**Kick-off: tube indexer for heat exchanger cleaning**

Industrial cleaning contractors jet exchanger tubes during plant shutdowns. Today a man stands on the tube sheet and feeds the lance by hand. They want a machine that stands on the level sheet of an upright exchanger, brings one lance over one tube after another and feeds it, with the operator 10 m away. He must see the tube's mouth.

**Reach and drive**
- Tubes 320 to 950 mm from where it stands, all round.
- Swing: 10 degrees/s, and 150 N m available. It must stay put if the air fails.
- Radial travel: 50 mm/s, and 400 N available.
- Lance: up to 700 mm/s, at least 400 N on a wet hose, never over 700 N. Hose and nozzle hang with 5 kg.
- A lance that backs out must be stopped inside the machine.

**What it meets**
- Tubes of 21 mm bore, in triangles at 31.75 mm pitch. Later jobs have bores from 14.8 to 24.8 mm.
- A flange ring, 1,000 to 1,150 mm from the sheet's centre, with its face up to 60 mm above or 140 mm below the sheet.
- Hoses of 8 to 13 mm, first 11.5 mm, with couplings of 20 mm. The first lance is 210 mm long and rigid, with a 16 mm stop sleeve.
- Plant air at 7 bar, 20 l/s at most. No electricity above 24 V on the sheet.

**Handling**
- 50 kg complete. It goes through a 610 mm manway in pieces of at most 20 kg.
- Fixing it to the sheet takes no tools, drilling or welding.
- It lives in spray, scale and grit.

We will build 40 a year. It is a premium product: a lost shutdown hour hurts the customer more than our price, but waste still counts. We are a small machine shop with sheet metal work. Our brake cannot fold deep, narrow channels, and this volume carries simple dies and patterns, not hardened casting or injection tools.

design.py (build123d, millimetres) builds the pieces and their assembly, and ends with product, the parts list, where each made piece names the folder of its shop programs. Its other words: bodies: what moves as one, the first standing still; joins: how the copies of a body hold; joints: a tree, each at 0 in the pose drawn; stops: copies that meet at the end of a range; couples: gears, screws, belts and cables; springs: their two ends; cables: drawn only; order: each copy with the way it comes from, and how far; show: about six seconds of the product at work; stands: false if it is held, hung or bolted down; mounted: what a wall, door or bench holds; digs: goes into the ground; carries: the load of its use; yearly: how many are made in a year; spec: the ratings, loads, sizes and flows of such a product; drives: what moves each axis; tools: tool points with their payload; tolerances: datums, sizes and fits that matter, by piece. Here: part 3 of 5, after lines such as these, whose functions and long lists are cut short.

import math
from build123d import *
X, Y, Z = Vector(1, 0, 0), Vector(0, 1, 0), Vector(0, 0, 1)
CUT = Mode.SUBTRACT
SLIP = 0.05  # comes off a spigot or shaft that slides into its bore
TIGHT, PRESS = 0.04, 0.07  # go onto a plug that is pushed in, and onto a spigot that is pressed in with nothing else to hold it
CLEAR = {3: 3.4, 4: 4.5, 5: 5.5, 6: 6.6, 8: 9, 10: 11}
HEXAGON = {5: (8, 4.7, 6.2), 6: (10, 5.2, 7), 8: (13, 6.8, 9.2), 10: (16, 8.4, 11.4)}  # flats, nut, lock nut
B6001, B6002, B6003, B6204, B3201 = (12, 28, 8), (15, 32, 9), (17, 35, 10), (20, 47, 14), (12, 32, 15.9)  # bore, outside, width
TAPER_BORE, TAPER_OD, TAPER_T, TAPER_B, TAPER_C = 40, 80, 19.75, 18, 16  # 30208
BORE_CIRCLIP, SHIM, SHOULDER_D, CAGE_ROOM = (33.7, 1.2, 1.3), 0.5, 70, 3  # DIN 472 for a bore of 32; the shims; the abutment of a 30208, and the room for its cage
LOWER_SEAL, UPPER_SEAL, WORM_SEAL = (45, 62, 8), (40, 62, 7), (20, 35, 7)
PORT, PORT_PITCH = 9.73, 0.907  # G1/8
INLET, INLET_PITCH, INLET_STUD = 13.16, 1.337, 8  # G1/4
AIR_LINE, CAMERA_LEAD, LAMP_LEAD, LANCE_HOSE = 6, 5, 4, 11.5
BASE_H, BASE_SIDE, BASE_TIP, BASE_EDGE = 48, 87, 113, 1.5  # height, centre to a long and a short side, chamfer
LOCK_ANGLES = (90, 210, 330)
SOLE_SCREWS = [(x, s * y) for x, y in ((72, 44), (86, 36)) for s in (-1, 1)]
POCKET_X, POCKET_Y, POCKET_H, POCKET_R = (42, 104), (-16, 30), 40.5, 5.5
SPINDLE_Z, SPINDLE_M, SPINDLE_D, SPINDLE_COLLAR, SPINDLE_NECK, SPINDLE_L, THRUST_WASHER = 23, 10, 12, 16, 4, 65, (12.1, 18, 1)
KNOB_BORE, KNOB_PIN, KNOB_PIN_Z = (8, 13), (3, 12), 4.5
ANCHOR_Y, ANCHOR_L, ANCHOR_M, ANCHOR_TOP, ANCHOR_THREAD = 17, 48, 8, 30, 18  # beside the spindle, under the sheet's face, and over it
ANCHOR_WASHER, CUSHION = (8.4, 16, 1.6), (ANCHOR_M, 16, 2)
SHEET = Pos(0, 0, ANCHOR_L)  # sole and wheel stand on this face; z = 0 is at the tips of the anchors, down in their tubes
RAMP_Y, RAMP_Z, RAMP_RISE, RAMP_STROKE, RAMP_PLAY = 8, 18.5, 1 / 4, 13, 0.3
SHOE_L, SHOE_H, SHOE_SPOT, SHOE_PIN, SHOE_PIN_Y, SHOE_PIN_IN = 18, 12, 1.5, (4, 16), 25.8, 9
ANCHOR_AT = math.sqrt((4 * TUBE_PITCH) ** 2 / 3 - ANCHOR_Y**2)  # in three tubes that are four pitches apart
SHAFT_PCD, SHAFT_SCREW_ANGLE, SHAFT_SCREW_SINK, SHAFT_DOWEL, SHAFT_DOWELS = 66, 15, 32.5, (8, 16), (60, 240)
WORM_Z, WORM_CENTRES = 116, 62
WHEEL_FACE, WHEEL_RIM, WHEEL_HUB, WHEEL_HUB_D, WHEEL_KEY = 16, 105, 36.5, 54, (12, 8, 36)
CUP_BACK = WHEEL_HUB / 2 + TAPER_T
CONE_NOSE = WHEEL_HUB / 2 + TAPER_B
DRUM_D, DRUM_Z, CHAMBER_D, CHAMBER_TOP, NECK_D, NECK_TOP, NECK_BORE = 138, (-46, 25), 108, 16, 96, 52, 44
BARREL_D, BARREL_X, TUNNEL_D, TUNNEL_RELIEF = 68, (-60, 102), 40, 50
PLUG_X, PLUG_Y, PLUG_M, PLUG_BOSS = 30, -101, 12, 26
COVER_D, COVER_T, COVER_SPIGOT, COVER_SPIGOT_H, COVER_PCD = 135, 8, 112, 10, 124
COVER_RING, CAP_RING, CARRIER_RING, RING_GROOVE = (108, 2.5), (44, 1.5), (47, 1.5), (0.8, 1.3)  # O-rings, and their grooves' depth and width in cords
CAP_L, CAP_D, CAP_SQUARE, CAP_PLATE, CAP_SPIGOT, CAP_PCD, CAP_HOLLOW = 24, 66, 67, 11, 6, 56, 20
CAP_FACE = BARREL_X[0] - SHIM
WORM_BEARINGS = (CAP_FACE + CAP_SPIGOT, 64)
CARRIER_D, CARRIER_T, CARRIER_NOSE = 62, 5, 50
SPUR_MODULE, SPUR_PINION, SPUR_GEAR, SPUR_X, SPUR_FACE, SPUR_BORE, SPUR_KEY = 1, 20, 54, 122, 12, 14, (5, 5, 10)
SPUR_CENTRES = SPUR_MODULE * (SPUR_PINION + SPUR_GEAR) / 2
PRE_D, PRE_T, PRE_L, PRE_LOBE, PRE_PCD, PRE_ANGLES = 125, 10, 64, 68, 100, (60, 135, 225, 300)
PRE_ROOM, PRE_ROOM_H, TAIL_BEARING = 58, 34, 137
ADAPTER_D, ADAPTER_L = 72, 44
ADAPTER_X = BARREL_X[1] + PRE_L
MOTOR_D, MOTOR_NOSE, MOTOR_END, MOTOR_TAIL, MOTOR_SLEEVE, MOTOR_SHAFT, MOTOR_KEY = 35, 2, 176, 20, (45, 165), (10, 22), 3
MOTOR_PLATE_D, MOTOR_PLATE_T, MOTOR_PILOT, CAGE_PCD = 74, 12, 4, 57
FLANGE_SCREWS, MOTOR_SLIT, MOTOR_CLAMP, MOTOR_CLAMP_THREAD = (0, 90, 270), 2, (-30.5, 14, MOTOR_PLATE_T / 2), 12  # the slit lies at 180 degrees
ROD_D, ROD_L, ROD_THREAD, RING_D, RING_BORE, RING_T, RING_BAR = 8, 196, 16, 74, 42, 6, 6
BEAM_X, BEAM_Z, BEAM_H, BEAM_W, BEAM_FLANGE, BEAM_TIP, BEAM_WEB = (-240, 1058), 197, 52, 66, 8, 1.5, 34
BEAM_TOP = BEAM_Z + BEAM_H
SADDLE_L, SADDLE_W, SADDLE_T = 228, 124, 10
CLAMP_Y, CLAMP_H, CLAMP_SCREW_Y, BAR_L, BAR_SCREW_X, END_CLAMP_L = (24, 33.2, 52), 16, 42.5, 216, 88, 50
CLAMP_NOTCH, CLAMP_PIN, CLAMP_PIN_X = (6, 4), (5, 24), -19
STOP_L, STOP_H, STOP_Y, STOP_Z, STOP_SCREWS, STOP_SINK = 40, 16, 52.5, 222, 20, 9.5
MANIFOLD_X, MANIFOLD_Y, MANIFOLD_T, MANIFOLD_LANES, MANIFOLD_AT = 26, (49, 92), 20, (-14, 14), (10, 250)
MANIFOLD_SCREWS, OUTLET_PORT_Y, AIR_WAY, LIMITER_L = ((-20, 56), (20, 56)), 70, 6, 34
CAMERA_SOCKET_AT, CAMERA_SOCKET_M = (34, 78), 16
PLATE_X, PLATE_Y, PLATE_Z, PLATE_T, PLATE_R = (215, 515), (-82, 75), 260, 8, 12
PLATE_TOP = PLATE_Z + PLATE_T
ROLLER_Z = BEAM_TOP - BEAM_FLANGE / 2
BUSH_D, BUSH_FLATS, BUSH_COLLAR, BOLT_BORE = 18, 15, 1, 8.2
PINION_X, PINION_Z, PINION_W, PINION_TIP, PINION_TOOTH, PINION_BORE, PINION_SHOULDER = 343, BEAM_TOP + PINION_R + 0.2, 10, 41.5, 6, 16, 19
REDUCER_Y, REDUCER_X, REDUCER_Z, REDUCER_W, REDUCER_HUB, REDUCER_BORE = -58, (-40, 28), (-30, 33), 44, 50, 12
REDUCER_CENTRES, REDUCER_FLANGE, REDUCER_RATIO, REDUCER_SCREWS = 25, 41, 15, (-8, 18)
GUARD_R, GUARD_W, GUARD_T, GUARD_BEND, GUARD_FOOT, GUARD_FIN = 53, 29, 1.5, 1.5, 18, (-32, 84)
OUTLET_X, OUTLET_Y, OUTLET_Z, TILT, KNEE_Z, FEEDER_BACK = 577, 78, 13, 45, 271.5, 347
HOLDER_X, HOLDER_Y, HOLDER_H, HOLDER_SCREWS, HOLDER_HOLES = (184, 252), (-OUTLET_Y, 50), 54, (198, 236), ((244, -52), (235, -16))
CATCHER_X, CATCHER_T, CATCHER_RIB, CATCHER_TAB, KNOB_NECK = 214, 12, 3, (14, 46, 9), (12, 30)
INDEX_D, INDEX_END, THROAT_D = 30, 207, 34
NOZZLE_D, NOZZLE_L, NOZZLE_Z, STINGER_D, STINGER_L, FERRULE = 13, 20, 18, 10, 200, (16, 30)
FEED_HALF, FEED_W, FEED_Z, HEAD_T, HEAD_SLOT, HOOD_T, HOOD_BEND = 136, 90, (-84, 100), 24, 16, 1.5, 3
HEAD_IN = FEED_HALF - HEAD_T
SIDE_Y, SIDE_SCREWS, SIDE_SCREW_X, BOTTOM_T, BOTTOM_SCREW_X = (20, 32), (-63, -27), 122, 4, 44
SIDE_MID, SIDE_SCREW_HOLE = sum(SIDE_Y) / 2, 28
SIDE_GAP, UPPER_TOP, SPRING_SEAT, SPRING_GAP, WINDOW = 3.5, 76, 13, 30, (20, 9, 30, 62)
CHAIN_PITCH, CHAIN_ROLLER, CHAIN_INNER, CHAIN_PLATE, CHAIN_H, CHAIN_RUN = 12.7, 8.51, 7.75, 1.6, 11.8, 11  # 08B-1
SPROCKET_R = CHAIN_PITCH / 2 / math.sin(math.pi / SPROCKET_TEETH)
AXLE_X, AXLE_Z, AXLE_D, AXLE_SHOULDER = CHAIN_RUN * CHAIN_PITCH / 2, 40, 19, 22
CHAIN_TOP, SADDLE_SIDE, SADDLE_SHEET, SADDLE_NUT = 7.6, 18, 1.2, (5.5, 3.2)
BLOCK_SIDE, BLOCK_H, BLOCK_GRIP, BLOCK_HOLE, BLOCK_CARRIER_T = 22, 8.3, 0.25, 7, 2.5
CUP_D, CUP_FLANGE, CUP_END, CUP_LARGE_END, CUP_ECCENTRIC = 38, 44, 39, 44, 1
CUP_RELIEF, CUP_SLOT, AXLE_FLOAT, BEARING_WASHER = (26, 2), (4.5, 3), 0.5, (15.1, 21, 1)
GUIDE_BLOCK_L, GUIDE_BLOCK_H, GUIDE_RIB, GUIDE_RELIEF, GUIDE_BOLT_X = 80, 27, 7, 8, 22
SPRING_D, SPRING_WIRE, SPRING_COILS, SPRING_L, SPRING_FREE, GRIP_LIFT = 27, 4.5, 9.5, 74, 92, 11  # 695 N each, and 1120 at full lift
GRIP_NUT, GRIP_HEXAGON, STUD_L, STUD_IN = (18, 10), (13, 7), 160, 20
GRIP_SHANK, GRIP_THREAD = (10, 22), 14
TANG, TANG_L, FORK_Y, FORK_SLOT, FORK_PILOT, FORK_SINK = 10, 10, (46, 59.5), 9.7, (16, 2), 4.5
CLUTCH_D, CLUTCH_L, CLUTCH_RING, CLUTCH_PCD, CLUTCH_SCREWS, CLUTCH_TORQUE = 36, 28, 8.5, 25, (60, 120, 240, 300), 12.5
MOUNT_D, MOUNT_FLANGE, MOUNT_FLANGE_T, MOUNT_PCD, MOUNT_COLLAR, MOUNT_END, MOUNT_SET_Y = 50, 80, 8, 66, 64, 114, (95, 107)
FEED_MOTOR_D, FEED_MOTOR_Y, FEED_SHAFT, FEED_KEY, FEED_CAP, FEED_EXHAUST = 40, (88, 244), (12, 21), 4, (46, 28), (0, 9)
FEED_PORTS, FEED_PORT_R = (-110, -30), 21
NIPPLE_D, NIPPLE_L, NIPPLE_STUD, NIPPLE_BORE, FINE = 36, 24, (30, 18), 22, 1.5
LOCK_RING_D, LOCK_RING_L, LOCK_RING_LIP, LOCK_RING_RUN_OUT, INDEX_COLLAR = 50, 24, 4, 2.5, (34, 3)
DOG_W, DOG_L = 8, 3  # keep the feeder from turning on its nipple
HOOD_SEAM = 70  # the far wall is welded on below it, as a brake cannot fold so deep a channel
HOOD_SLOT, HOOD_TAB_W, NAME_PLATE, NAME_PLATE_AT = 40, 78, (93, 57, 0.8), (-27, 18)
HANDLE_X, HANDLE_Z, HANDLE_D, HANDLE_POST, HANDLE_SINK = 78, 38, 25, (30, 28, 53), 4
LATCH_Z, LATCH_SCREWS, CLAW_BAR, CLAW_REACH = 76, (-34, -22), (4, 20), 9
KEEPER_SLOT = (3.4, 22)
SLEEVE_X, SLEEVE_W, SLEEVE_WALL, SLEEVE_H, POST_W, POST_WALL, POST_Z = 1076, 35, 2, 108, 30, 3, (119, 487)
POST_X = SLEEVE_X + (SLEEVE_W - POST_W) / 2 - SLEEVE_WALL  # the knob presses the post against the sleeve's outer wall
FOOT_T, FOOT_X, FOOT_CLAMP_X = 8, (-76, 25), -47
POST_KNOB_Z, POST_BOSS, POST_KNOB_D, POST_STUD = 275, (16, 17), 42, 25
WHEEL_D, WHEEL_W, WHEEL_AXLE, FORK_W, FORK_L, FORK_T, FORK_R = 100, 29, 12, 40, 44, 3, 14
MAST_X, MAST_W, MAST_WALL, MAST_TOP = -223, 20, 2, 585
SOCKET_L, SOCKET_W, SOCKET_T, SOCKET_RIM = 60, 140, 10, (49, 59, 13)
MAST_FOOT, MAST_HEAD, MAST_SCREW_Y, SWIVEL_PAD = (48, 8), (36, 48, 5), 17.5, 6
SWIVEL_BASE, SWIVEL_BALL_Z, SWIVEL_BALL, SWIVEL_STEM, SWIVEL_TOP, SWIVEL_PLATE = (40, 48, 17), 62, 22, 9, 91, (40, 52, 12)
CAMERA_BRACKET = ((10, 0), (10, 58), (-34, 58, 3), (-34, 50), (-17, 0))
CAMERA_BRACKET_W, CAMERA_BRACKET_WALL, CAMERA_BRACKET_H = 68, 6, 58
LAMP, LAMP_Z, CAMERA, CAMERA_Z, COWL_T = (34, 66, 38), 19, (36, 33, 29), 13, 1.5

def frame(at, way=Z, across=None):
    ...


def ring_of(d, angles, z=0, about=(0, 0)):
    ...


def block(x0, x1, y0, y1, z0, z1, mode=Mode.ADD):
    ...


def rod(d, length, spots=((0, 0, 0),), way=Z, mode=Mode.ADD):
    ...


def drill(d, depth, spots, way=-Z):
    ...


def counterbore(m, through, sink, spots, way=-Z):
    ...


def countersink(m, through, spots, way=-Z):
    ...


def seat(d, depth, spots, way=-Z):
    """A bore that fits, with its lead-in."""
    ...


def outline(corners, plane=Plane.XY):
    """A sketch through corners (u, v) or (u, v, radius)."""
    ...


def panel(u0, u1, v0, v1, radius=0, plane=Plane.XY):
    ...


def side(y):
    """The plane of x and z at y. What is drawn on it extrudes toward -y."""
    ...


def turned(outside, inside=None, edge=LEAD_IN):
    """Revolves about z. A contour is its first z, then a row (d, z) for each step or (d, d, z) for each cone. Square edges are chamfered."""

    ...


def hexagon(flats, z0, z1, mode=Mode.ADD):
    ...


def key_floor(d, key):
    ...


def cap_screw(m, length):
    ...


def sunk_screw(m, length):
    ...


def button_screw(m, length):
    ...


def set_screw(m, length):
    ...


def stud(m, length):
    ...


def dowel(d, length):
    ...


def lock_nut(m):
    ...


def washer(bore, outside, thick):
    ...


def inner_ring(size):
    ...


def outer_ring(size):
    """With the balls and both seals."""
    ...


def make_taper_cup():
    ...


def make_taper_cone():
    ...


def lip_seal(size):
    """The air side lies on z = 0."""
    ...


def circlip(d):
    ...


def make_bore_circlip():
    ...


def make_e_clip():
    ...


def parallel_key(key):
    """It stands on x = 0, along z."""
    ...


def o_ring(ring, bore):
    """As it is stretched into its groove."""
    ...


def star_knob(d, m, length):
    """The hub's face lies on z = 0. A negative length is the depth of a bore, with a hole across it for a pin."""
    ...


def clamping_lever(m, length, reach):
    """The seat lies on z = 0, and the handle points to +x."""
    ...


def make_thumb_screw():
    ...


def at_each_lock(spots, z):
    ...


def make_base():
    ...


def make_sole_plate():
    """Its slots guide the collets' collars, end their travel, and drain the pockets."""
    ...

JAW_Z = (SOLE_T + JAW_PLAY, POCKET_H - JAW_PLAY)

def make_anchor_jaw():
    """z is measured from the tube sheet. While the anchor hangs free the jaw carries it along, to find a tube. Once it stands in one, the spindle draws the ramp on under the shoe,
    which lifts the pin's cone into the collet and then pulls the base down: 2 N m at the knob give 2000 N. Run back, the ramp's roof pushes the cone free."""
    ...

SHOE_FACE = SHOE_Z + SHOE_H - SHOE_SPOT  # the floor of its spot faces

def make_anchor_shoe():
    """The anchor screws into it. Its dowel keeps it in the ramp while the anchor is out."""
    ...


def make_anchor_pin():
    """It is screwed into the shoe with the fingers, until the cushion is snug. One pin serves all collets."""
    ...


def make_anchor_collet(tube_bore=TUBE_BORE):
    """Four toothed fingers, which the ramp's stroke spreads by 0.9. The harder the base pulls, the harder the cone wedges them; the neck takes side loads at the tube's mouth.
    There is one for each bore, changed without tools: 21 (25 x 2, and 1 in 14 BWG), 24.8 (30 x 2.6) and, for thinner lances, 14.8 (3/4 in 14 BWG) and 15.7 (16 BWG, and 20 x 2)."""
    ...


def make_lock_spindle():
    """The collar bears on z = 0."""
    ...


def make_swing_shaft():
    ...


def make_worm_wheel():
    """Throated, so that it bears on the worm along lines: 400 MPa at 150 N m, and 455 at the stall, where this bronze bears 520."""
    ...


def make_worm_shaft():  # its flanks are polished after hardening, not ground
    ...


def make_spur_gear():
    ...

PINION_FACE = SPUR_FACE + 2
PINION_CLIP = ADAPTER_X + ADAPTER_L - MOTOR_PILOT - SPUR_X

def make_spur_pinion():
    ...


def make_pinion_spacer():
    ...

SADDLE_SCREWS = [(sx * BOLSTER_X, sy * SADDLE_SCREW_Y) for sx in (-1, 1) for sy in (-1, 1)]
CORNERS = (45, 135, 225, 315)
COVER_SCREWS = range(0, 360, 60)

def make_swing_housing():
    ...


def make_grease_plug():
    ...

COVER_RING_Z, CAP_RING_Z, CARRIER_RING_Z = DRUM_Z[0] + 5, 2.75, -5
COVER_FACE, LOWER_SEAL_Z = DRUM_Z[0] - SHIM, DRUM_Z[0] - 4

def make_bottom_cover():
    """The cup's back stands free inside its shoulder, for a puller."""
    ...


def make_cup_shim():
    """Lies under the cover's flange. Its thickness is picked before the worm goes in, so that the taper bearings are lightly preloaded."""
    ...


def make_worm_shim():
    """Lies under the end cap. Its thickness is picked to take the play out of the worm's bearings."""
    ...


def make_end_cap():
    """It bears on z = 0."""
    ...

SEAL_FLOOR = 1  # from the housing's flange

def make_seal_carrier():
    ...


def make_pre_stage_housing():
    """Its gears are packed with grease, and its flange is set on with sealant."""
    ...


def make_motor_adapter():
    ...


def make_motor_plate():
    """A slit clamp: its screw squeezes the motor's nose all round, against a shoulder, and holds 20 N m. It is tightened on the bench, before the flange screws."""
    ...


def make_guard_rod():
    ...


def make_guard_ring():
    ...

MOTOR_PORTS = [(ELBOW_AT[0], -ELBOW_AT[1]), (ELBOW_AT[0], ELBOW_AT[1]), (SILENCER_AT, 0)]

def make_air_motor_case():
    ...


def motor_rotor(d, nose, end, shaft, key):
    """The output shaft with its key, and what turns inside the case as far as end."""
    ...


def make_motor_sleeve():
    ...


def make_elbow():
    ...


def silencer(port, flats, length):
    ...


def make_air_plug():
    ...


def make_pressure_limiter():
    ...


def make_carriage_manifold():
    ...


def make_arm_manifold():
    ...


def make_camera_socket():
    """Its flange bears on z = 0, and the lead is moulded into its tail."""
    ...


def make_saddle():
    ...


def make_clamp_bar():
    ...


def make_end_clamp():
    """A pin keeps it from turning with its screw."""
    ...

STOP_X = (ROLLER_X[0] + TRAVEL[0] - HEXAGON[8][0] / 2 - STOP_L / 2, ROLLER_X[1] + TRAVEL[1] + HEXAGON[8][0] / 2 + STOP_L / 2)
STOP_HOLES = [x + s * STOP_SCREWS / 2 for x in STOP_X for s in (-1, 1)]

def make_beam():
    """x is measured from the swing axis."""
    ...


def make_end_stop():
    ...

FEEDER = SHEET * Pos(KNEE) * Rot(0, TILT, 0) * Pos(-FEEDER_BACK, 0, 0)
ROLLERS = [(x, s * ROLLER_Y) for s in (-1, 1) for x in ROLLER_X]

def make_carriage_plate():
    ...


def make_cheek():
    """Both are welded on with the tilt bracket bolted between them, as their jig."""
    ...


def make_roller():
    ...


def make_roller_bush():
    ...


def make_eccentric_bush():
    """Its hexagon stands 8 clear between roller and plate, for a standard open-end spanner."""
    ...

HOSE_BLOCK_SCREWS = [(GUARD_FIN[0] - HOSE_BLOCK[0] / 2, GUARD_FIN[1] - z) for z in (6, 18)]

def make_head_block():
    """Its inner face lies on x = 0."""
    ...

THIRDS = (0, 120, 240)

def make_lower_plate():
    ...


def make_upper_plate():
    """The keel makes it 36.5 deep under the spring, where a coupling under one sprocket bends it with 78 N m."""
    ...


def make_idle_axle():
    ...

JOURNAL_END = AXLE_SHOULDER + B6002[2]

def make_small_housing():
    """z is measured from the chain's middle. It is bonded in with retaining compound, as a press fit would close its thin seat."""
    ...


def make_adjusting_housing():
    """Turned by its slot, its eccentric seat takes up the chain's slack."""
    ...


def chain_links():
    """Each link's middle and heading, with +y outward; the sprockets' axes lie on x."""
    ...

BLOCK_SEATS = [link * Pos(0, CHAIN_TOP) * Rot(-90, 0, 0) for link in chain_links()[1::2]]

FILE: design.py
def make_chain():
    """Each outer link is a saddle with a tapped collar, and carries one friction block."""
    links, inner = chain_links(), CHAIN_INNER / 2
    with BuildPart() as chain:
        for k, z in ((0, inner), (0, -inner - CHAIN_PLATE), (1, inner + CHAIN_PLATE + 0.1), (1, -inner - 2 * CHAIN_PLATE - 0.1)):
            with BuildSketch(Plane.XY.offset(z)):
                with Locations(*links[k::2]):
                    SlotCenterToCenter(CHAIN_PITCH, CHAIN_H)
                    if k:
                        Rectangle(CHAIN_PITCH, CHAIN_TOP - 0.5, align=(Align.CENTER, Align.MIN))
            extrude(amount=CHAIN_PLATE)
        with Locations(*[link * Pos(CHAIN_PITCH / 2, 0) for link in links]):
            Cylinder(CHAIN_ROLLER / 2, CHAIN_INNER)
            Cylinder(4.45 / 2, 17)
        with Locations(*BLOCK_SEATS):
            Box(SADDLE_SIDE, SADDLE_SIDE, SADDLE_SHEET, align=(Align.CENTER, Align.CENTER, Align.MAX))
            Cylinder(SADDLE_NUT[0] / 2, SADDLE_NUT[1], align=(Align.CENTER, Align.CENTER, Align.MAX))
            Cylinder(3 / 2, SADDLE_NUT[1], align=(Align.CENTER, Align.CENTER, Align.MAX), mode=CUT)
    return chain.part


GROOVE_FOOT = AXLE_Z - SPROCKET_R - CHAIN_TOP - (LANCE_HOSE / 2 - BLOCK_GRIP) * math.sqrt(2)  # over the saddle


def make_block_carrier():
    with BuildPart() as carrier:
        extrude(panel(-SADDLE_SIDE / 2, SADDLE_SIDE / 2, -SADDLE_SIDE / 2, SADDLE_SIDE / 2, 2), BLOCK_CARRIER_T)
        countersink(3, BLOCK_CARRIER_T, [(0, 0, BLOCK_CARRIER_T)])
    return carrier.part


def make_friction_block():
    """Vulcanised onto its carrier; its skirts line it up on the saddle. The square vee takes hoses of 7 to 15, and bears on them with 1.4 times the springs' force."""
    half, saddle = BLOCK_SIDE / 2, SADDLE_SIDE / 2
    with BuildPart() as pad:
        extrude(panel(-half, half, -half, half, 2), BLOCK_H, taper=2)
        extrude(panel(-half, half, -half, half, 2), -SADDLE_SHEET)
        block(-half, half, -saddle - 0.1, saddle + 0.1, -SADDLE_SHEET, 0, CUT)
        extrude(panel(-saddle, saddle, -saddle, saddle, 2), BLOCK_CARRIER_T, mode=CUT)
        extrude(outline([(0, GROOVE_FOOT, 1.5), (half, GROOVE_FOOT + half), (-half, GROOVE_FOOT + half)], Plane.YZ), half, both=True, mode=CUT)
        drill(BLOCK_HOLE, BLOCK_H, [(0, 0, 0)], Z)
    return pad.part


def make_chain_guide():
    """Its ribs carry the rollers of both runs."""
    rib = SPROCKET_R - CHAIN_ROLLER / 2 - 0.1
    with BuildPart() as guide:
        extrude(panel(-GUIDE_BLOCK_L / 2, GUIDE_BLOCK_L / 2, -GUIDE_BLOCK_H / 2, GUIDE_BLOCK_H / 2, 3, Plane.XY.offset(-SIDE_Y[0])), 2 * SIDE_Y[0])
        extrude(panel(-GUIDE_BLOCK_L / 2, GUIDE_BLOCK_L / 2, -rib, rib, 3, Plane.XY.offset(-GUIDE_RIB / 2)), GUIDE_RIB)
        for s in (-1, 1):  # room for the springs
            block(-SPRING_GAP / 2, SPRING_GAP / 2, -GUIDE_BLOCK_H, GUIDE_BLOCK_H, s * (SIDE_Y[0] - GUIDE_RELIEF), s * SIDE_Y[0], CUT)
        drill(CLEAR[5], 2 * SIDE_Y[0], [(s * GUIDE_BOLT_X, 0, SIDE_Y[0]) for s in (-1, 1)])
    return guide.part


def make_grip_spring():
    return washer(SPRING_D - 2 * SPRING_WIRE, SPRING_D, SPRING_L)


def make_spring_stop():
    """Guides the spring, and ends the lift of the upper chain."""
    with BuildPart() as stop:
        turned([GRIP_LIFT - SPRING_L, (SPRING_D - 2 * SPRING_WIRE - 1, 0), (SPRING_D, 3)], [GRIP_LIFT - SPRING_L, (CLEAR[6], 3)])
        seat(GRIP_SHANK[0] + 0.5, GRIP_SHANK[1] + 1, [(0, 0, 3)])
    return stop.part


def make_grip_nut():
    """Set with a 13 mm socket, with the hood on. With its shoulder flush with the hood a wet hose slips at 490 N. Its thread lies at the foot of a shank inside the spring:
    with the hood unlatched, 18 turns free the spring and 11 more let a coupling pass by hand, with 12 of the thread still on the stud."""
    high, long = GRIP_NUT[1] + GRIP_HEXAGON[1], GRIP_SHANK[1]
    with BuildPart() as nut:
        turned([-long, (GRIP_SHANK[0], 0), GRIP_NUT])
        hexagon(GRIP_HEXAGON[0], GRIP_NUT[1], high)
        seat(6, GRIP_THREAD, [(0, 0, -long)], Z)
        seat(CLEAR[6], high + long - GRIP_THREAD, [(0, 0, high)])
    return nut.part


def make_motor_mount():
    with BuildPart() as mount:
        turned([SIDE_Y[1], (MOUNT_FLANGE, SIDE_Y[1] + MOUNT_FLANGE_T), (MOUNT_D, FEED_MOTOR_Y[0]), (MOUNT_COLLAR, MOUNT_END)],
               [SIDE_Y[1], (CUP_D + 2 * SLIP, CUP_LARGE_END + 1), (CLUTCH_D + 1, FEED_MOTOR_Y[0]), (FEED_MOTOR_D, MOUNT_END)])
        drill(CLEAR[6], MOUNT_FLANGE_T, ring_of(MOUNT_PCD, THIRDS, SIDE_Y[1]), Z)
        for way in (X, Y):
            drill(8, MOUNT_COLLAR / 2, [Z * y for y in MOUNT_SET_Y], way)
    return mount.part


FEED_INLETS = [frame(way * FEED_PORT_R + Z * (FEED_MOTOR_Y[1] - FEED_CAP[1] / 2), way, Z) for way in (X.rotate(Axis.Z, a) for a in FEED_PORTS)]


def make_feed_motor_case():
    (nose, end), (cap, long) = FEED_MOTOR_Y, FEED_CAP
    with BuildPart() as case:
        turned([nose, (FEED_MOTOR_D - SLIP, end - long), (cap, end - 2), (cap, cap - 4, end)], [nose, (FEED_SHAFT[0] + 0.1, nose + 8), (FEED_MOTOR_D - 10, end - long), (0, end)])
        with Locations(*FEED_INLETS):
            Cylinder(10.5, 4, align=(Align.CENTER, Align.CENTER, Align.MIN), mode=CUT)
            Cylinder(INLET / 2, INLET_STUD + 2, align=(Align.CENTER, Align.CENTER, Align.MAX), mode=CUT)
        drill(INLET, 7, [(*FEED_EXHAUST, end)])
    return case.part


FORK_SCREWS = ring_of(CLUTCH_PCD, CLUTCH_SCREWS, FORK_Y[0])
CLUTCH_HOLES = ring_of(CLUTCH_PCD, CLUTCH_SCREWS, FORK_Y[1])


def make_drive_fork():
    with BuildPart() as fork:
        turned([FORK_Y[0], (CLUTCH_D, FORK_Y[1]), (FORK_PILOT[0] - SLIP, FORK_Y[1] + FORK_PILOT[1])])
        block(-CLUTCH_D, CLUTCH_D, -TANG / 2 - 0.1, TANG / 2 + 0.1, FORK_Y[0], FORK_Y[0] + FORK_SLOT, CUT)
        counterbore(4, FORK_Y[1] - FORK_Y[0], FORK_SINK, FORK_SCREWS, Z)
    return fork.part


def make_clutch_ring():
    """The driven side of the slip clutch, which carries the fork."""
    with BuildPart() as ring:
        turned([FORK_Y[1], (CLUTCH_D, FORK_Y[1] + CLUTCH_RING)], [FORK_Y[1], (FORK_PILOT[0], FORK_Y[1] + CLUTCH_RING)])
        drill(4, CLUTCH_RING, CLUTCH_HOLES, Z)
    return ring.part


def make_clutch_hub():
    """Keyed to the motor's shaft, with the balls and disc springs inside."""
    nose, end = FORK_Y[1] + FORK_PILOT[1] + 0.5, FORK_Y[1] + CLUTCH_L
    with BuildPart() as hub:
        turned([nose, (FORK_PILOT[0] - SLIP, FORK_Y[1] + CLUTCH_RING), (CLUTCH_D, end)], [nose, (0, end - FEED_SHAFT[1]), (FEED_SHAFT[0], end)])
        block(0, FEED_SHAFT[0] / 2 + 1.8, -FEED_KEY / 2, FEED_KEY / 2, end - FEED_SHAFT[1] + 3, end, CUT)
    return hub.part


def make_nipple():
    """It bears on z = 0."""
    m, long = NIPPLE_STUD
    with BuildPart() as nipple:
        turned([-long, (m - 2, m, 1 - long), (m, -3), (m - 2.2, 0), (NIPPLE_D, 3), (NIPPLE_D - 2.2, 6), (NIPPLE_D, NIPPLE_L - 1), (NIPPLE_D, NIPPLE_D - 2, NIPPLE_L)],
               [-long, (NIPPLE_BORE + 3, NIPPLE_BORE, 3 - long), (NIPPLE_BORE, NIPPLE_L - 3), (NIPPLE_BORE, NIPPLE_BORE + 3, NIPPLE_L)])
        block(-NIPPLE_D, NIPPLE_D, -DOG_W / 2, DOG_W / 2, NIPPLE_L - DOG_L, NIPPLE_L, CUT)  # for the dogs, and for the bar that tightens it
    return nipple.part


LOCK_RING_BACK = LOCK_RING_LIP - LOCK_RING_L


def make_locking_ring():
    """Its lip bears on z = 0."""
    with BuildPart() as ring:
        turned([LOCK_RING_BACK, (LOCK_RING_D, LOCK_RING_LIP - 3), (LOCK_RING_D, LOCK_RING_D - 6, LOCK_RING_LIP)], [LOCK_RING_BACK, (NIPPLE_D, -LOCK_RING_RUN_OUT), (NIPPLE_D - FINE, 0), (INDEX_D + 0.2, LOCK_RING_LIP)])
    return ring.part


HOOD_HALF, HOOD_FAR_CUT = HEAD_IN - 0.3, (AXLE_X - MOUNT_FLANGE / 2 - 2, 3)


def make_hood():
    w, (low, top), big = FEED_W / 2, FEED_Z, HOOD_BEND + HOOD_T
    section = [(w, HOOD_SEAM), (w, top, big), (-w, top, big), (-w, low), (HOOD_T - w, low), (HOOD_T - w, top - HOOD_T, HOOD_BEND), (w - HOOD_T, top - HOOD_T, HOOD_BEND), (w - HOOD_T, HOOD_SEAM)]
    with BuildPart() as hood:
        extrude(outline(section, Plane.YZ.offset(-HOOD_HALF)), 2 * HOOD_HALF)
        extrude(panel(1 - FEED_HALF, FEED_HALF - 1, -HOOD_TAB_W / 2, HOOD_TAB_W / 2, 3, Plane.XY.offset(top)), -HOOD_T)
        with BuildSketch(side(0)):
            with Locations((AXLE_X, low)):
                SlotCenterToCenter(2 * (-AXLE_Z - low), HOOD_SLOT, rotation=90)
        extrude(amount=w, mode=CUT)
        with BuildSketch(Plane.XY.offset(top)):  # the latches' claws hook in here
            with Locations(*[(s * (FEED_HALF - CLAW_REACH), 0) for s in (-1, 1)]):
                RectangleRounded(*KEEPER_SLOT, 0.5)
        extrude(amount=-HOOD_T, mode=CUT)
        drill(GRIP_NUT[0] + 3, HOOD_T, [(0, s * SIDE_MID, top) for s in (-1, 1)])
        drill(CLEAR[6], HOOD_T, [(s * HANDLE_X, 0, top) for s in (-1, 1)])
    return hood.part


def make_hood_back():
    """Its corner is cut away round the motor's mount."""
    x, z = HOOD_FAR_CUT
    with BuildPart() as wall:
        extrude(outline([(-HOOD_HALF, FEED_Z[0]), (x, FEED_Z[0]), (x, z, 6), (HOOD_HALF, z), (HOOD_HALF, HOOD_SEAM), (-HOOD_HALF, HOOD_SEAM)]), HOOD_T)
    return wall.part


def make_name_plate():
    with BuildPart() as plate:
        extrude(panel(-NAME_PLATE[0] / 2, NAME_PLATE[0] / 2, -NAME_PLATE[1] / 2, NAME_PLATE[1] / 2, 1), NAME_PLATE[2])
    return plate.part


def make_handle_post():
    """Its screw stands on the origin, and the tube leaves toward -x."""
    long, wide, high = HANDLE_POST
    with BuildPart() as post:
        extrude(outline([(-long / 2, 0), (long / 2, 0), (long / 2 - 2, high, 18), (-long, high, 2), (-long, 23, 2), (-long / 2, 23, 8)], side(wide / 2)), wide)
        drill(HANDLE_D, 14, [(-long, 0, HANDLE_Z)], X)
        counterbore(6, high, HANDLE_SINK, [(0, 0, high)])
    return post.part


def make_handle_tube():
    half = HANDLE_X - HANDLE_POST[0] + 14
    with BuildPart() as tube:
        turned([-half, (HANDLE_D, half)], [-half, (HANDLE_D - 4, half)], edge=0)
    return tube.part


def make_latch_body():
    """Its back lies on x = 0, and the lever's pivot at z = 0."""
    with BuildPart() as latch:
        extrude(panel(-8, 8, LATCH_SCREWS[0] - 6, 6, 4, Plane.YZ), 1.5)
        extrude(outline([(1, -14), (1, 6), (11, 6, 4), (11, -8), (12, -16, 1), (9, -16)], side(7)), 14)
        drill(CLEAR[4], 1.5, [(0, 0, z) for z in LATCH_SCREWS], X)
    return latch.part


def make_latch_claw():
    """Two springy wire claws reach over the head block, and draw their bar into the hood's slot."""
    high, wire, (bar, long) = FEED_Z[1] - LATCH_Z, 2.5, CLAW_BAR
    seated = high + math.sqrt(bar**2 - KEEPER_SLOT[0] ** 2) / 2
    with BuildPart() as claw:
        for y in (-8.4, 8.4):
            with BuildLine(side(y)) as bow:
                Line((6, -3), (13, high - 6))
                ThreePointArc((13, high - 6), (6, high + 13), (-CLAW_REACH, seated + 1))
            with BuildSketch(Plane(bow.line.edges().filter_by(GeomType.CIRCLE)[0] @ 0, z_dir=bow.line.edges().filter_by(GeomType.CIRCLE)[0] % 0)):
                Circle(wire / 2)
            sweep(path=bow.line.edges().filter_by(GeomType.CIRCLE)[0])
            rod(wire + 0.2, math.hypot(7, high - 3) + 0.5, [(6, y, -3)], Vector(7, 0, high - 3))
        rod(bar, long, [(-CLAW_REACH, -long / 2, seated)], Y)
    return claw.part


def make_gripped_hose():
    with BuildPart() as hose:
        turned([-FEED_HALF - NIPPLE_L, (LANCE_HOSE, FEED_HALF + NIPPLE_L)], [-FEED_HALF - NIPPLE_L, (6, FEED_HALF + NIPPLE_L)], edge=0)
    return hose.part


# Wheel post


def square_tube(wide, wall, length):
    with BuildPart() as tube:
        with BuildSketch():
            RectangleRounded(wide, wide, wall + 1)
            RectangleRounded(wide - 2 * wall, wide - 2 * wall, 1, mode=CUT)
        extrude(amount=length)
    return tube.part


def make_post_foot():
    (x0, x1), wide, way = FOOT_X, CLAMP_Y[2], SLEEVE_W / 2 - SLEEVE_WALL
    half = [(x0, wide, 4), (x0 + END_CLAMP_L + 6, wide, 6), (-8, x1, 10), (x1, x1, 6)]
    with BuildPart() as foot:
        extrude(outline(half + [(x, -y, r) for x, y, r in half[::-1]]), FOOT_T)
        extrude(panel(-way, way, -way, way, 1), FOOT_T, mode=CUT)
        drill(CLEAR[8], FOOT_T, [(FOOT_CLAMP_X, s * CLAMP_SCREW_Y, 0) for s in (-1, 1)], Z)
        drill(CLEAR[5], FOOT_T, [(FOOT_CLAMP_X + s * CLAMP_PIN_X, s * CLAMP_SCREW_Y, 0) for s in (-1, 1)], Z)
    return foot.part


def make_post_sleeve():
    tube = square_tube(SLEEVE_W, SLEEVE_WALL, SLEEVE_H)
    with BuildPart() as sleeve:
        add(tube)
        drill(CLEAR[8], 2 * SLEEVE_WALL, [(-SLEEVE_W / 2, 0, POST_KNOB_Z - BEAM_Z)], X)
    return sleeve.part


def make_post_boss():
    with BuildPart() as boss:
        turned([0, POST_BOSS], [0, (8, POST_BOSS[1])])
    return boss.part


def make_post():
    """It is let down until the wheel stands, at whatever height, and the knob clamps it there."""
    return square_tube(POST_W, POST_WALL, POST_Z[1] - POST_Z[0])


def make_post_plug():
    way = POST_W / 2 - POST_WALL + TIGHT / 2
    with BuildPart() as plug:
        extrude(panel(-POST_W / 2, POST_W / 2, -POST_W / 2, POST_W / 2, 3), 4)
        extrude(panel(-way, way, -way, way, 1.5), -12)
        extrude(panel(2 - way, way - 2, 2 - way, way - 2, 1), -12, mode=CUT)
    return plug.part


FORK_H = POST_Z[0] - WHEEL_D / 2


def make_fork_leg():  # the fork is welded from two, as a brake cannot fold so deep a channel
    """The axle lies on x."""
    w, inner = FORK_W / 2, FORK_W / 2 - FORK_T
    section = [(w, -FORK_R), (w, FORK_H, 2 * FORK_T), (0, FORK_H), (0, FORK_H - FORK_T), (inner, FORK_H - FORK_T, FORK_T), (inner, -FORK_R)]
    half = [(FORK_L / 2, FORK_H), (FORK_L / 2, FORK_H - 16), (FORK_R - 1, -FORK_R, FORK_R - 2)]
    with BuildPart() as leg:
        extrude(outline(section, side(FORK_L / 2)), FORK_L)
        extrude(outline(half + [(-y, *rest) for y, *rest in half[::-1]], Plane.YZ), w, both=True, mode=Mode.INTERSECT)
        drill(8.4, w, [(0, 0, 0)], X)
    return leg.part


def make_axle_tube():
    half = FORK_W / 2 - FORK_T
    with BuildPart() as tube:
        turned([-half, (WHEEL_AXLE - 0.1, half)], [-half, (BOLT_BORE, half)])
    return tube.part


def make_wheel_centre():
    hub, rim = FORK_W / 2 - FORK_T - 0.3, WHEEL_W / 2 - 1
    with BuildPart() as centre:
        turned([-hub, (26, -rim), (WHEEL_D - 20, rim), (26, hub)], [-hub, (WHEEL_AXLE, hub)])
    return centre.part


def make_wheel_tyre():
    w = WHEEL_W / 2
    with BuildPart() as tyre:
        revolve(outline([(WHEEL_D / 2 - 10, -w), (WHEEL_D / 2, -w, 6), (WHEEL_D / 2, w, 6), (WHEEL_D / 2 - 10, w)], Plane.XZ), Axis.Z)
    return tyre.part

# Camera mast


def make_mast_socket():
    inner, outer, high = SOCKET_RIM
    with BuildPart() as socket:
        rod(outer, SOCKET_T + high)
        drill(inner, SOCKET_T + high, [(0, 0, 0)], Z)
        extrude(outline([(0, 0), (outer, 0.3 * outer), (outer, -outer), (0.2 * outer, -outer)]), SOCKET_T + high, mode=CUT)  # the rim is open toward the carriage
        extrude(panel(-SOCKET_L / 2, SOCKET_L / 2, -SOCKET_W / 2, SOCKET_W / 2, 5), SOCKET_T)
        drill(CLEAR[8], SOCKET_T, [(0, s * CLAMP_SCREW_Y, 0) for s in (-1, 1)], Z)
        drill(CLEAR[5], SOCKET_T, [(s * CLAMP_PIN_X, -s * CLAMP_SCREW_Y, 0) for s in (-1, 1)], Z)
        drill(5, SOCKET_T, [(0, s * MAST_SCREW_Y, 0) for s in (-1, 1)], Z)
    return socket.part


def make_mast_foot():
    with BuildPart() as foot:
        rod(*MAST_FOOT)
        drill(CLEAR[5], MAST_FOOT[1], [(0, s * MAST_SCREW_Y, 0) for s in (-1, 1)], Z)
        drill(8, MAST_FOOT[1], [(0, 0, 0)], Z)  # drain
    return foot.part


MAST_Z = BEAM_TOP + SOCKET_T + MAST_FOOT[1]


def make_mast():
    return square_tube(MAST_W, MAST_WALL, MAST_TOP - MAST_Z)


def head_plate(thick):
    long, wide, _ = MAST_HEAD
    with BuildPart() as head:
        extrude(panel(-long / 2, long / 2, -wide / 2, wide / 2, 3), thick)
        drill(CLEAR[5], thick, [(0, s * MAST_SCREW_Y, 0) for s in (-1, 1)], Z)
    return head.part


def make_mast_head():
    return head_plate(MAST_HEAD[2])


def make_swivel_pad():
    """Keeps the camera's aluminium off the stainless mast."""
    return head_plate(SWIVEL_PAD)


def make_swivel_base():
    long, wide, high = SWIVEL_BASE
    with BuildPart() as base:
        extrude(panel(-long / 2, long / 2, -wide / 2, wide / 2, 7), high)
        turned([high - 1, (24, high + 10), (29, 20, high + 28), (20, 28, SWIVEL_BALL_Z + 2), (28, 22, SWIVEL_BALL_Z + 5)])
        rod(9, 10, [(-8, -wide / 2, 10)], -Y)  # clamping screw
        extrude(panel(-18, 2, 2, 24, 5, side(-wide / 2 - 8)), 7)
        with Locations((0, 0, SWIVEL_BALL_Z)):
            Sphere(SWIVEL_BALL / 2, mode=CUT)
        block(0, long / 2, -SWIVEL_STEM / 2 - 0.5, SWIVEL_STEM / 2 + 0.5, SWIVEL_BALL_Z, SWIVEL_TOP, CUT)  # the stem drops in here, to look down at the outlet
        drill(5, 13, [(0, s * MAST_SCREW_Y, 0) for s in (-1, 1)], Z)
    return base.part


SWIVEL_HOLES = [(-6, s * 21) for s in (-1, 1)]


def make_swivel_ball():
    long, wide, high = SWIVEL_PLATE
    with BuildPart() as ball:
        with Locations((0, 0, SWIVEL_BALL_Z)):
            Sphere(SWIVEL_BALL / 2 - SLIP)
        turned([SWIVEL_BALL_Z, (SWIVEL_STEM, SWIVEL_BALL_Z + 14), (SWIVEL_STEM, 26, SWIVEL_TOP - high + 1)])
        extrude(panel(-long / 2, long / 2, -wide / 2, wide / 2, 7, Plane.XY.offset(SWIVEL_TOP)), -high)
        drill(5, high, [(x, y, SWIVEL_TOP) for x, y in SWIVEL_HOLES])
    return ball.part


LAMP_SCREWS, LAMP_LEAD_Z = [(s * 16, LAMP_Z + 12) for s in (-1, 1)], LAMP_Z + 21
CAMERA_SCREWS = [(-22, s * 8) for s in (-1, 1)]
COWL_PIVOT, COWL_TOP = (-11, 13), CAMERA_Z + CAMERA[2] + 1


def make_camera_bracket():
    w, wall, front, high = CAMERA_BRACKET_W / 2, CAMERA_BRACKET_WALL, CAMERA_BRACKET[0][0], CAMERA_BRACKET_H
    with BuildPart() as bracket:
        extrude(outline(CAMERA_BRACKET, side(w)), 2 * w)
        fillet([edge for k in (0, -1) for edge in bracket.faces().sort_by(Axis.Y)[k].edges()], 2)
        block(-50, front - wall, wall - w, w - wall, wall, high - wall, CUT)
        extrude(outline([(-8, 14, 1), (-6, high - 11, 2), (-23, high - 11, 2)], side(w)), 2 * w, mode=CUT)
        drill(CLEAR[5], wall, [(x, y, 0) for x, y in SWIVEL_HOLES], Z)
        drill(9, wall, [(x, y, high) for x, y in SWIVEL_HOLES])  # for the screws and their driver
        drill(LAMP_LEAD + 4, wall, [(front, 0, LAMP_LEAD_Z)], -X)
        drill(CLEAR[4], wall, [(front, y, z) for y, z in LAMP_SCREWS], -X)
        drill(CLEAR[4], wall, [(x, y, high) for x, y in CAMERA_SCREWS])
    return bracket.part


def make_lamp():
    """Its back lies on x = 0."""
    long, wide, high = LAMP
    with BuildPart() as lamp:
        extrude(outline([(0, 0), (long, 0, 2), (long, high - 6), (long - 6, high), (0, high)], side(wide / 2)), wide)
        drill(8, 2, [(long, s * 25, high / 2 + 3) for s in (-1, 1)], -X)
        drill(11, 1, [(10, -wide / 2, 11)], Y)
        rod(6, 1, [(10, 1 - wide / 2, 11)], -Y)
        drill(4, 9, [(0, y, z - LAMP_Z) for y, z in LAMP_SCREWS], X)
    return lamp.part


def make_camera():
    """It stands on z = 0, over the swivel."""
    long, wide, high = CAMERA
    with BuildPart() as camera:
        extrude(outline([(-27, 0), (4, 0), (8, CAMERA_Z), (long - 12, CAMERA_Z), (long - 12, CAMERA_Z + high), (-13, CAMERA_Z + high)], side(wide / 2)), wide)
        drill(12, 1.5, [(long - 12, 0, CAMERA_Z + high / 2)], -X)
        drill(4, 9, [(x, y, 0) for x, y in CAMERA_SCREWS], Z)
        for s in (-1, 1):
            drill(5, 8, [(COWL_PIVOT[0], s * wide / 2, COWL_PIVOT[1])], -s * Y)
    return camera.part


def make_camera_lens():
    with BuildPart() as lens:
        rod(12, 1.2)
    return lens.part


def make_camera_cowl():
    w, top, big = CAMERA[1] / 2, COWL_TOP, 2 * COWL_T
    section = [(w + COWL_T, 0), (w + COWL_T, top + COWL_T, big), (-w - COWL_T, top + COWL_T, big), (-w - COWL_T, 0), (-w, 0), (-w, top, COWL_T), (w, top, COWL_T), (w, 0)]
    with BuildPart() as cowl:
        extrude(outline(section, Plane.YZ), 40, both=True)
        extrude(outline([(-30, 1, 2), (4, 1, 2), (10, CAMERA_Z - 1), (24, CAMERA_Z - 1, 2), (24, top + big), (-16, top + big), (-16, top - 6)], side(w + big)), 2 * (w + big), mode=Mode.INTERSECT)
        drill(CLEAR[5], 2 * (w + big), [(COWL_PIVOT[0], -w - big, COWL_PIVOT[1])], Y)
    return cowl.part


# Where things stand

FLIP = Rot(180, 0, 0)
LOCKS = [SHEET * frame(X.rotate(Axis.Z, a) * BASE_TIP + Z * SPINDLE_Z, X.rotate(Axis.Z, a), Z) for a in LOCK_ANGLES]
SPINDLES = [at * Pos(0, 0, THRUST_WASHER[2]) for at in LOCKS]
SHOES = [SHEET * Rot(0, 0, a) * Pos(ANCHOR_AT, 0, 0) for a in LOCK_ANGLES]
JAWS = [at * Pos(-RAMP_STROKE / 2, 0, 0) for at in SHOES]
ANCHORS = [at * Pos(0, ANCHOR_Y, 0) for at in SHOES]
SWING = SHEET * Pos(0, 0, WORM_Z)
BARREL = SHEET * frame((0, -WORM_CENTRES, WORM_Z), X, Y)
WORM = BARREL * Rot(0, 0, 180)
SPUR = BARREL * Pos(SPUR_CENTRES, 0, 0)
IN_MESH = Rot(0, 0, 180 / SPUR_PINION)
SADDLE_Z = BEAM_Z - SADDLE_T
REDUCER = SHEET * Pos(PINION_X, REDUCER_Y, PINION_Z)
OUTPUT = frame(REDUCER.position, Y, -Z)
INPUT = REDUCER * Pos(-REDUCER_CENTRES, 0, 0) * Rot(0, 0, 135)
MOTORS = [SPUR * Pos(0, 0, ADAPTER_X + ADAPTER_L), INPUT * Pos(0, 0, REDUCER_FLANGE)]
ROLLER_AT = [SHEET * Pos(x, y, ROLLER_Z) for x, y in ROLLERS]
GUARD = SHEET * Pos(PINION_X, 0, PINION_Z)
HOSE_CLAMP = GUARD * side(GUARD_W / 2).location * Pos(HOSE_BLOCK_SCREWS[0][0], GUARD_FIN[1])
ALONG = FEEDER * frame((0, 0, 0), X, Z)
ENDS = [FEEDER, FEEDER * Rot(0, 0, 180)]
CHAINS = [FEEDER * side(0).location * Pos(0, s * AXLE_Z) for s in (-1, 1)]
AXLES = [FEEDER * frame((sx * AXLE_X, 0, sz * AXLE_Z), Y, X) for sz in (-1, 1) for sx in (1, -1)]  # driven, lower rear, upper front, upper rear
DRIVE = AXLES[0]
FEED_MOTOR = DRIVE * Rot(0, 0, 180)
AXLE_BEARINGS = [axis * turn * Pos(0, 0, AXLE_SHOULDER) for axis in AXLES for turn in (FLIP, Pos())] + [DRIVE * Pos(0, 0, JOURNAL_END + BEARING_WASHER[2])]
PORTS = [motor * Pos(0, 0, MOTOR_END) for motor in MOTORS]
MANIFOLDS = [SHEET * Pos(MANIFOLD_AT[0], 0, SADDLE_Z) * Rot(0, 180, 0), SHEET * Pos(MANIFOLD_AT[1], 0, PLATE_TOP)]
INLETS = [at * frame((x, MANIFOLD_Y[1], MANIFOLD_T / 2), Y, X) for at in MANIFOLDS for x in MANIFOLD_LANES]
PLUGS = [at * Pos(0, 0, LIMITER_L) for at in INLETS] + [FEED_MOTOR * at for at in FEED_INLETS]
ELBOWS = [end * Pos(x, y) for end in PORTS for x, y in MOTOR_PORTS[:2]] + [
    at * Pos(x, OUTLET_PORT_Y, MANIFOLD_T) * Rot(0, 0, turn) for at, turn in zip(MANIFOLDS, (140, -90)) for x in MANIFOLD_LANES]
CAMERA_SOCKET = MANIFOLDS[0] * Pos(*CAMERA_SOCKET_AT, MANIFOLD_T)
BLOCKS = [at * spot for at in CHAINS for spot in BLOCK_SEATS]
STUDS = [FEEDER * Pos(0, s * SIDE_MID, 0) for s in (-1, 1)]
SPRING_TOP = SPRING_SEAT + SPRING_L
CATCHER_KNOB = FEEDER * frame((CATCHER_X, HOLDER_Y[1], 0), Y)
OUTLET = SHEET * Pos(OUTLET_X, OUTLET_Y, 0)
STINGER_Z = NOZZLE_Z + NOZZLE_L - 10
WHEEL = SHEET * frame((POST_X, 0, WHEEL_D / 2), X)
POST_KNOB = SHEET * frame((POST_X - POST_W / 2 - POST_STUD, 0, POST_KNOB_Z), -X)
MAST = SHEET * Pos(MAST_X, 0, 0)
END_CLAMPS = [at * Rot(0, 0, a) for at in (SHEET * Pos(SLEEVE_X + FOOT_CLAMP_X, 0, BEAM_Z), MAST * Pos(0, 0, BEAM_TOP) * FLIP) for a in (0, 180)]
SWIVEL = MAST * Pos(0, 0, MAST_TOP + MAST_HEAD[2] + SWIVEL_PAD)
HEAD = SWIVEL * Pos(0, 0, SWIVEL_TOP)
EYE = HEAD * Pos(0, 0, CAMERA_BRACKET_H)

if __name__ == "__main__":
    jaw, spindle, e_clip, lock_knob, knob_pin = make_anchor_jaw(), make_lock_spindle(), make_e_clip(), star_knob(34, KNOB_BORE[0], -KNOB_BORE[1]), dowel(*KNOB_PIN)
    shoe, shoe_pin, anchor_pin, collet, cushion, anchor_washer = make_anchor_shoe(), dowel(*SHOE_PIN), make_anchor_pin(), make_anchor_collet(), washer(*CUSHION), washer(*ANCHOR_WASHER)
    thrust_washer, shaft_dowel, clamp_pin, bore_circlip = washer(*THRUST_WASHER), dowel(*SHAFT_DOWEL), dowel(*CLAMP_PIN), make_bore_circlip()
    cup, cone, shaft_washer = make_taper_cup(), make_taper_cone(), washer(5.3, 20, 1.5)
    inner = {size: inner_ring(size) for size in (B6001, B6002, B6003, B6204, B3201)}
    outer = {size: outer_ring(size) for size in inner}
    cap = {size: cap_screw(*size) for size in ((4, 12), (4, 16), (4, 25), (5, 10), (5, 16), (5, 20), (5, 25), (5, 30), (5, 65), (5, 75), (6, 25), (6, 35), (6, 60), (8, 16), (8, 25), (8, 30))}
    sunk = {size: sunk_screw(*size) for size in ((3, 6), (4, 12), (5, 20), (6, 20), (6, 25), (8, 25), (8, 50))}
    button = {size: button_screw(*size) for size in ((4, 6), (4, 10), (4, 12), (5, 8), (8, 20), (8, 55))}
    grub = {size: set_screw(*size) for size in ((5, 16), (8, 12))}
    nut = {m: lock_nut(m) for m in HEXAGON}
    motor_plate, guard_rod, guard_ring, motor_sleeve = make_motor_plate(), make_guard_rod(), make_guard_ring(), make_motor_sleeve()
    elbow, short_silencer, limiter, air_plug = make_elbow(), silencer(PORT, 12, 20), make_pressure_limiter(), make_air_plug()
    case, rotor = make_air_motor_case(), motor_rotor(MOTOR_D, MOTOR_NOSE, MOTOR_END - MOTOR_TAIL, MOTOR_SHAFT, MOTOR_KEY)
    clamp_bar, end_clamp, end_stop, lever, thumb_screw = make_clamp_bar(), make_end_clamp(), make_end_stop(), clamping_lever(8, 20, 55), make_thumb_screw()
    cheek, roller, roller_bush, eccentric_bush, roller_washer = make_cheek(), make_roller(), make_roller_bush(), make_eccentric_bush(), washer(8.4, 16, 1.6)
    head_block, lower_plate, upper_plate, idle_axle, chain, friction_block = make_head_block(), make_lower_plate(), make_upper_plate(), make_idle_axle(), make_chain(), make_friction_block()
    small_housing, adjusting_housing, chain_guide, nipple = make_small_housing(), make_adjusting_housing(), make_chain_guide(), make_nipple()
    grip_stud, mount_stud, grip_spring, spring_stop, grip_nut = stud(6, STUD_L), stud(6, 30), make_grip_spring(), make_spring_stop(), make_grip_nut()
    block_carrier, handle_post, latch_body, latch_claw = make_block_carrier(), make_handle_post(), make_latch_body(), make_latch_claw()
    both = (Pos(), Rot(0, 0, 180))
    assembly = Compound(children=[
        SHEET * make_base(),  # Base-1
        SHEET * make_sole_plate(),  # Sole plate-1
        *[SHEET * Pos(at) * FLIP * sunk[6, 20] for at in at_each_lock(SOLE_SCREWS, 0)],  # Sole screw
        *[at * jaw for at in JAWS],  # Anchor jaw
        *[at * shoe for at in SHOES],  # Anchor shoe
        *[at * Pos(0, SHOE_PIN_Y, SHOE_FACE - SHOE_PIN_IN) * shoe_pin for at in SHOES],  # Shoe dowel
        *[at * anchor_pin for at in ANCHORS],  # Anchor pin
        *[at * collet for at in ANCHORS],  # Anchor collet
        *[at * Pos(0, 0, JAW_Z[0] - ANCHOR_WASHER[2] - CUSHION[2]) * cushion for at in ANCHORS],  # Anchor cushion
        *[at * Pos(0, 0, JAW_Z[0] - ANCHOR_WASHER[2]) * anchor_washer for at in ANCHORS],  # Anchor washer
        *[at * spindle for at in SPINDLES],  # Lock spindle
        *[at * thrust_washer for at in LOCKS],  # Thrust washer
        *[at * Pos(0, 0, POCKET_X[1] - BASE_TIP - 1.3) * e_clip for at in LOCKS],  # Spindle clip
        *[at * Pos(0, 0, SPINDLE_NECK) * lock_knob for at in SPINDLES],  # Lock knob
        *[at * frame((-KNOB_PIN[1] / 2, 0, SPINDLE_NECK + KNOB_PIN_Z), X) * knob_pin for at in SPINDLES],  # Knob pin
        SWING * make_swing_shaft(),  # Swing shaft-1
        *[SHEET * Pos(at) * FLIP * cap[8, 25] for at in ring_of(SHAFT_PCD, range(SHAFT_SCREW_ANGLE, 360, 90), SHAFT_SCREW_SINK)],  # Shaft screw
        *[SHEET * Pos(at) * shaft_dowel for at in ring_of(SHAFT_PCD, SHAFT_DOWELS, BASE_H - SHAFT_DOWEL[1] / 2)],  # Shaft dowel
        SWING * make_worm_wheel(),  # Worm wheel-1
        SWING * Pos(key_floor(TAPER_BORE, WHEEL_KEY), 0, 0) * parallel_key(WHEEL_KEY),  # Wheel key-1
        *[SWING * turn * Pos(0, 0, -CUP_BACK) * cone for turn in (Pos(), FLIP)],  # Taper cone
        *[SWING * turn * Pos(0, 0, -CUP_BACK) * cup for turn in (Pos(), FLIP)],  # Taper cup
        SWING * Pos(0, 0, CONE_NOSE) * circlip(TAPER_BORE),  # Shaft circlip-1
        SWING * make_swing_housing(),  # Swing housing-1
        SWING * make_bottom_cover(),  # Bottom cover-1
        SWING * Pos(0, 0, COVER_FACE) * make_cup_shim(),  # Cup shim-1
        SWING * Pos(0, 0, COVER_RING_Z) * o_ring(COVER_RING, COVER_SPIGOT),  # Cover ring-1
        *[SWING * Pos(at) * FLIP * cap[5, 16] for at in ring_of(COVER_PCD, COVER_SCREWS, DRUM_Z[0] - COVER_T)],  # Cover screw
        SWING * Pos(0, 0, LOWER_SEAL_Z) * lip_seal(LOWER_SEAL),  # Lower seal-1
        SWING * Pos(0, 0, CUP_BACK + CAGE_ROOM + UPPER_SEAL[2]) * FLIP * lip_seal(UPPER_SEAL),  # Upper seal-1
        SWING * frame((PLUG_X, PLUG_Y, 0), -Y) * make_grease_plug(),  # Grease plug-1
        WORM * make_worm_shaft(),  # Worm shaft-1
        *[BARREL * Pos(0, 0, x) * inner[B6204] for x in WORM_BEARINGS],  # Worm bearing inner
        *[BARREL * Pos(0, 0, x) * outer[B6204] for x in WORM_BEARINGS],  # Worm bearing outer
        BARREL * Pos(0, 0, CAP_FACE) * make_end_cap(),  # End cap-1
        BARREL * Pos(0, 0, CAP_FACE + CAP_RING_Z) * o_ring(CAP_RING, B6204[1]),  # Cap ring-1
        BARREL * Pos(0, 0, CAP_FACE) * make_worm_shim(),  # Worm shim-1
        *[BARREL * Pos(at) * FLIP * cap[5, 30] for at in ring_of(CAP_PCD, CORNERS, CAP_FACE - CAP_L + 5)],  # Cap screw
        BARREL * Pos(0, 0, BARREL_X[1]) * make_seal_carrier(),  # Seal carrier-1
        BARREL * Pos(0, 0, BARREL_X[1] + CARRIER_RING_Z) * o_ring(CARRIER_RING, CARRIER_NOSE),  # Carrier ring-1
        BARREL * Pos(0, 0, BARREL_X[1] + SEAL_FLOOR) * FLIP * lip_seal(WORM_SEAL),  # Worm seal-1
        WORM * Pos(key_floor(SPUR_BORE, SPUR_KEY), 0, SPUR_X + SPUR_FACE / 2) * parallel_key(SPUR_KEY),  # Spur key-1
        WORM * Pos(0, 0, SPUR_X) * make_spur_gear(),  # Spur gear-1
        WORM * Pos(0, 0, SPUR_X + SPUR_FACE) * circlip(SPUR_BORE),  # Gear circlip-1
        BARREL * Pos(0, 0, TAIL_BEARING) * inner[B6001],  # Tail bearing inner-1
        BARREL * Pos(0, 0, TAIL_BEARING) * outer[B6001],  # Tail bearing outer-1
        BARREL * Pos(0, 0, BARREL_X[1]) * make_pre_stage_housing(),  # Pre stage housing-1
        *[BARREL * Pos(at) * cap[6, 25] for at in ring_of(PRE_PCD, PRE_ANGLES, BARREL_X[1] + PRE_T - 6)],  # Pre stage screw
        SPUR * IN_MESH * Pos(0, 0, SPUR_X) * make_spur_pinion(),  # Spur pinion-1
        *[SPUR * Pos(0, 0, SPUR_X + z) * inner[B6003] for z in (PINION_FACE, PINION_CLIP - B6003[2])],  # Pinion bearing inner
        *[SPUR * Pos(0, 0, SPUR_X + z) * outer[B6003] for z in (PINION_FACE, PINION_CLIP - B6003[2])],  # Pinion bearing outer
        SPUR * Pos(0, 0, SPUR_X + PINION_FACE + B6003[2]) * make_pinion_spacer(),  # Pinion spacer-1
        SPUR * Pos(0, 0, SPUR_X + PINION_CLIP) * Rot(0, 0, 180) * circlip(B6003[0]),  # Pinion circlip-1
        SPUR * Pos(0, 0, ADAPTER_X) * make_motor_adapter(),  # Motor adapter-1
        *[at * motor_plate for at in MOTORS],  # Motor plate
        *[MOTORS[0] * Pos(at) * cap[5, 65] for at in ring_of(CAGE_PCD, FLANGE_SCREWS, MOTOR_PLATE_T)],  # Adapter screw
        *[MOTORS[1] * Pos(at) * cap[5, 20] for at in ring_of(CAGE_PCD, FLANGE_SCREWS, MOTOR_PLATE_T)],  # Flange screw
        *[at * case for at in MOTORS],  # Air motor case
        *[at * motor_sleeve for at in MOTORS],  # Air motor sleeve
        *[at * rotor for at in (MOTORS[0] * IN_MESH, MOTORS[1])],  # Air motor rotor
        *[at * frame(MOTOR_CLAMP, Y) * cap[4, 25] for at in MOTORS],  # Motor clamp screw
        *[at * Pos(spot) * guard_rod for at in MOTORS for spot in ring_of(CAGE_PCD, CORNERS, MOTOR_PLATE_T)],  # Guard rod
        *[at * Pos(0, 0, MOTOR_PLATE_T + ROD_L) * guard_ring for at in MOTORS],  # Guard ring
        *[at * Pos(spot) * FLIP * sunk[5, 20] for at in MOTORS for spot in ring_of(CAGE_PCD, CORNERS)],  # Rod screw
        *[at * Pos(spot) * sunk[5, 20] for at in MOTORS for spot in ring_of(CAGE_PCD, CORNERS, MOTOR_PLATE_T + ROD_L + RING_T)],  # Ring screw
        *[at * elbow for at in ELBOWS],  # Elbow
        *[at * Pos(MOTOR_PORTS[2]) * short_silencer for at in PORTS],  # Silencer
        SHEET * Pos(0, 0, SADDLE_Z) * make_saddle(),  # Saddle-1
        *[SHEET * Pos(x, y, BEAM_Z) * sunk[8, 25] for x, y in SADDLE_SCREWS],  # Saddle screw
        MANIFOLDS[0] * make_arm_manifold(),  # Arm manifold-1
        MANIFOLDS[1] * make_carriage_manifold(),  # Carriage manifold-1
        *[at * Pos(x, y, MANIFOLD_T - 5) * cap[5, 25] for at in MANIFOLDS for x, y in MANIFOLD_SCREWS],  # Manifold screw
        *[at * limiter for at in INLETS],  # Pressure limiter
        *[at * air_plug for at in PLUGS],  # Air plug
        CAMERA_SOCKET * make_camera_socket(),  # Camera socket-1
        *[SHEET * Pos(0, 0, BEAM_Z) * turn * clamp_bar for turn in both],  # Clamp bar
        *[SHEET * Pos(s * BAR_SCREW_X, -CLAMP_SCREW_Y, SADDLE_Z) * FLIP * cap[8, 25] for s in (-1, 1)],  # Bar screw
        *[SHEET * Pos(s * BAR_SCREW_X, CLAMP_SCREW_Y, SADDLE_Z) * Rot(0, 0, 90 + 35 * (s < 0)) * FLIP * lever for s in (-1, 1)],  # Saddle lever
        SHEET * Pos(0, 0, BEAM_Z) * make_beam(),  # Beam-1
        *[SHEET * frame((x, BEAM_WEB / 2, STOP_Z), Y, X) * end_stop for x in STOP_X],  # End stop
        *[SHEET * frame((x, STOP_Y - STOP_SINK, STOP_Z), Y) * cap[6, 35] for x in STOP_HOLES],  # Stop screw
        SHEET * Pos(0, 0, PLATE_Z) * make_carriage_plate(),  # Carriage plate-1
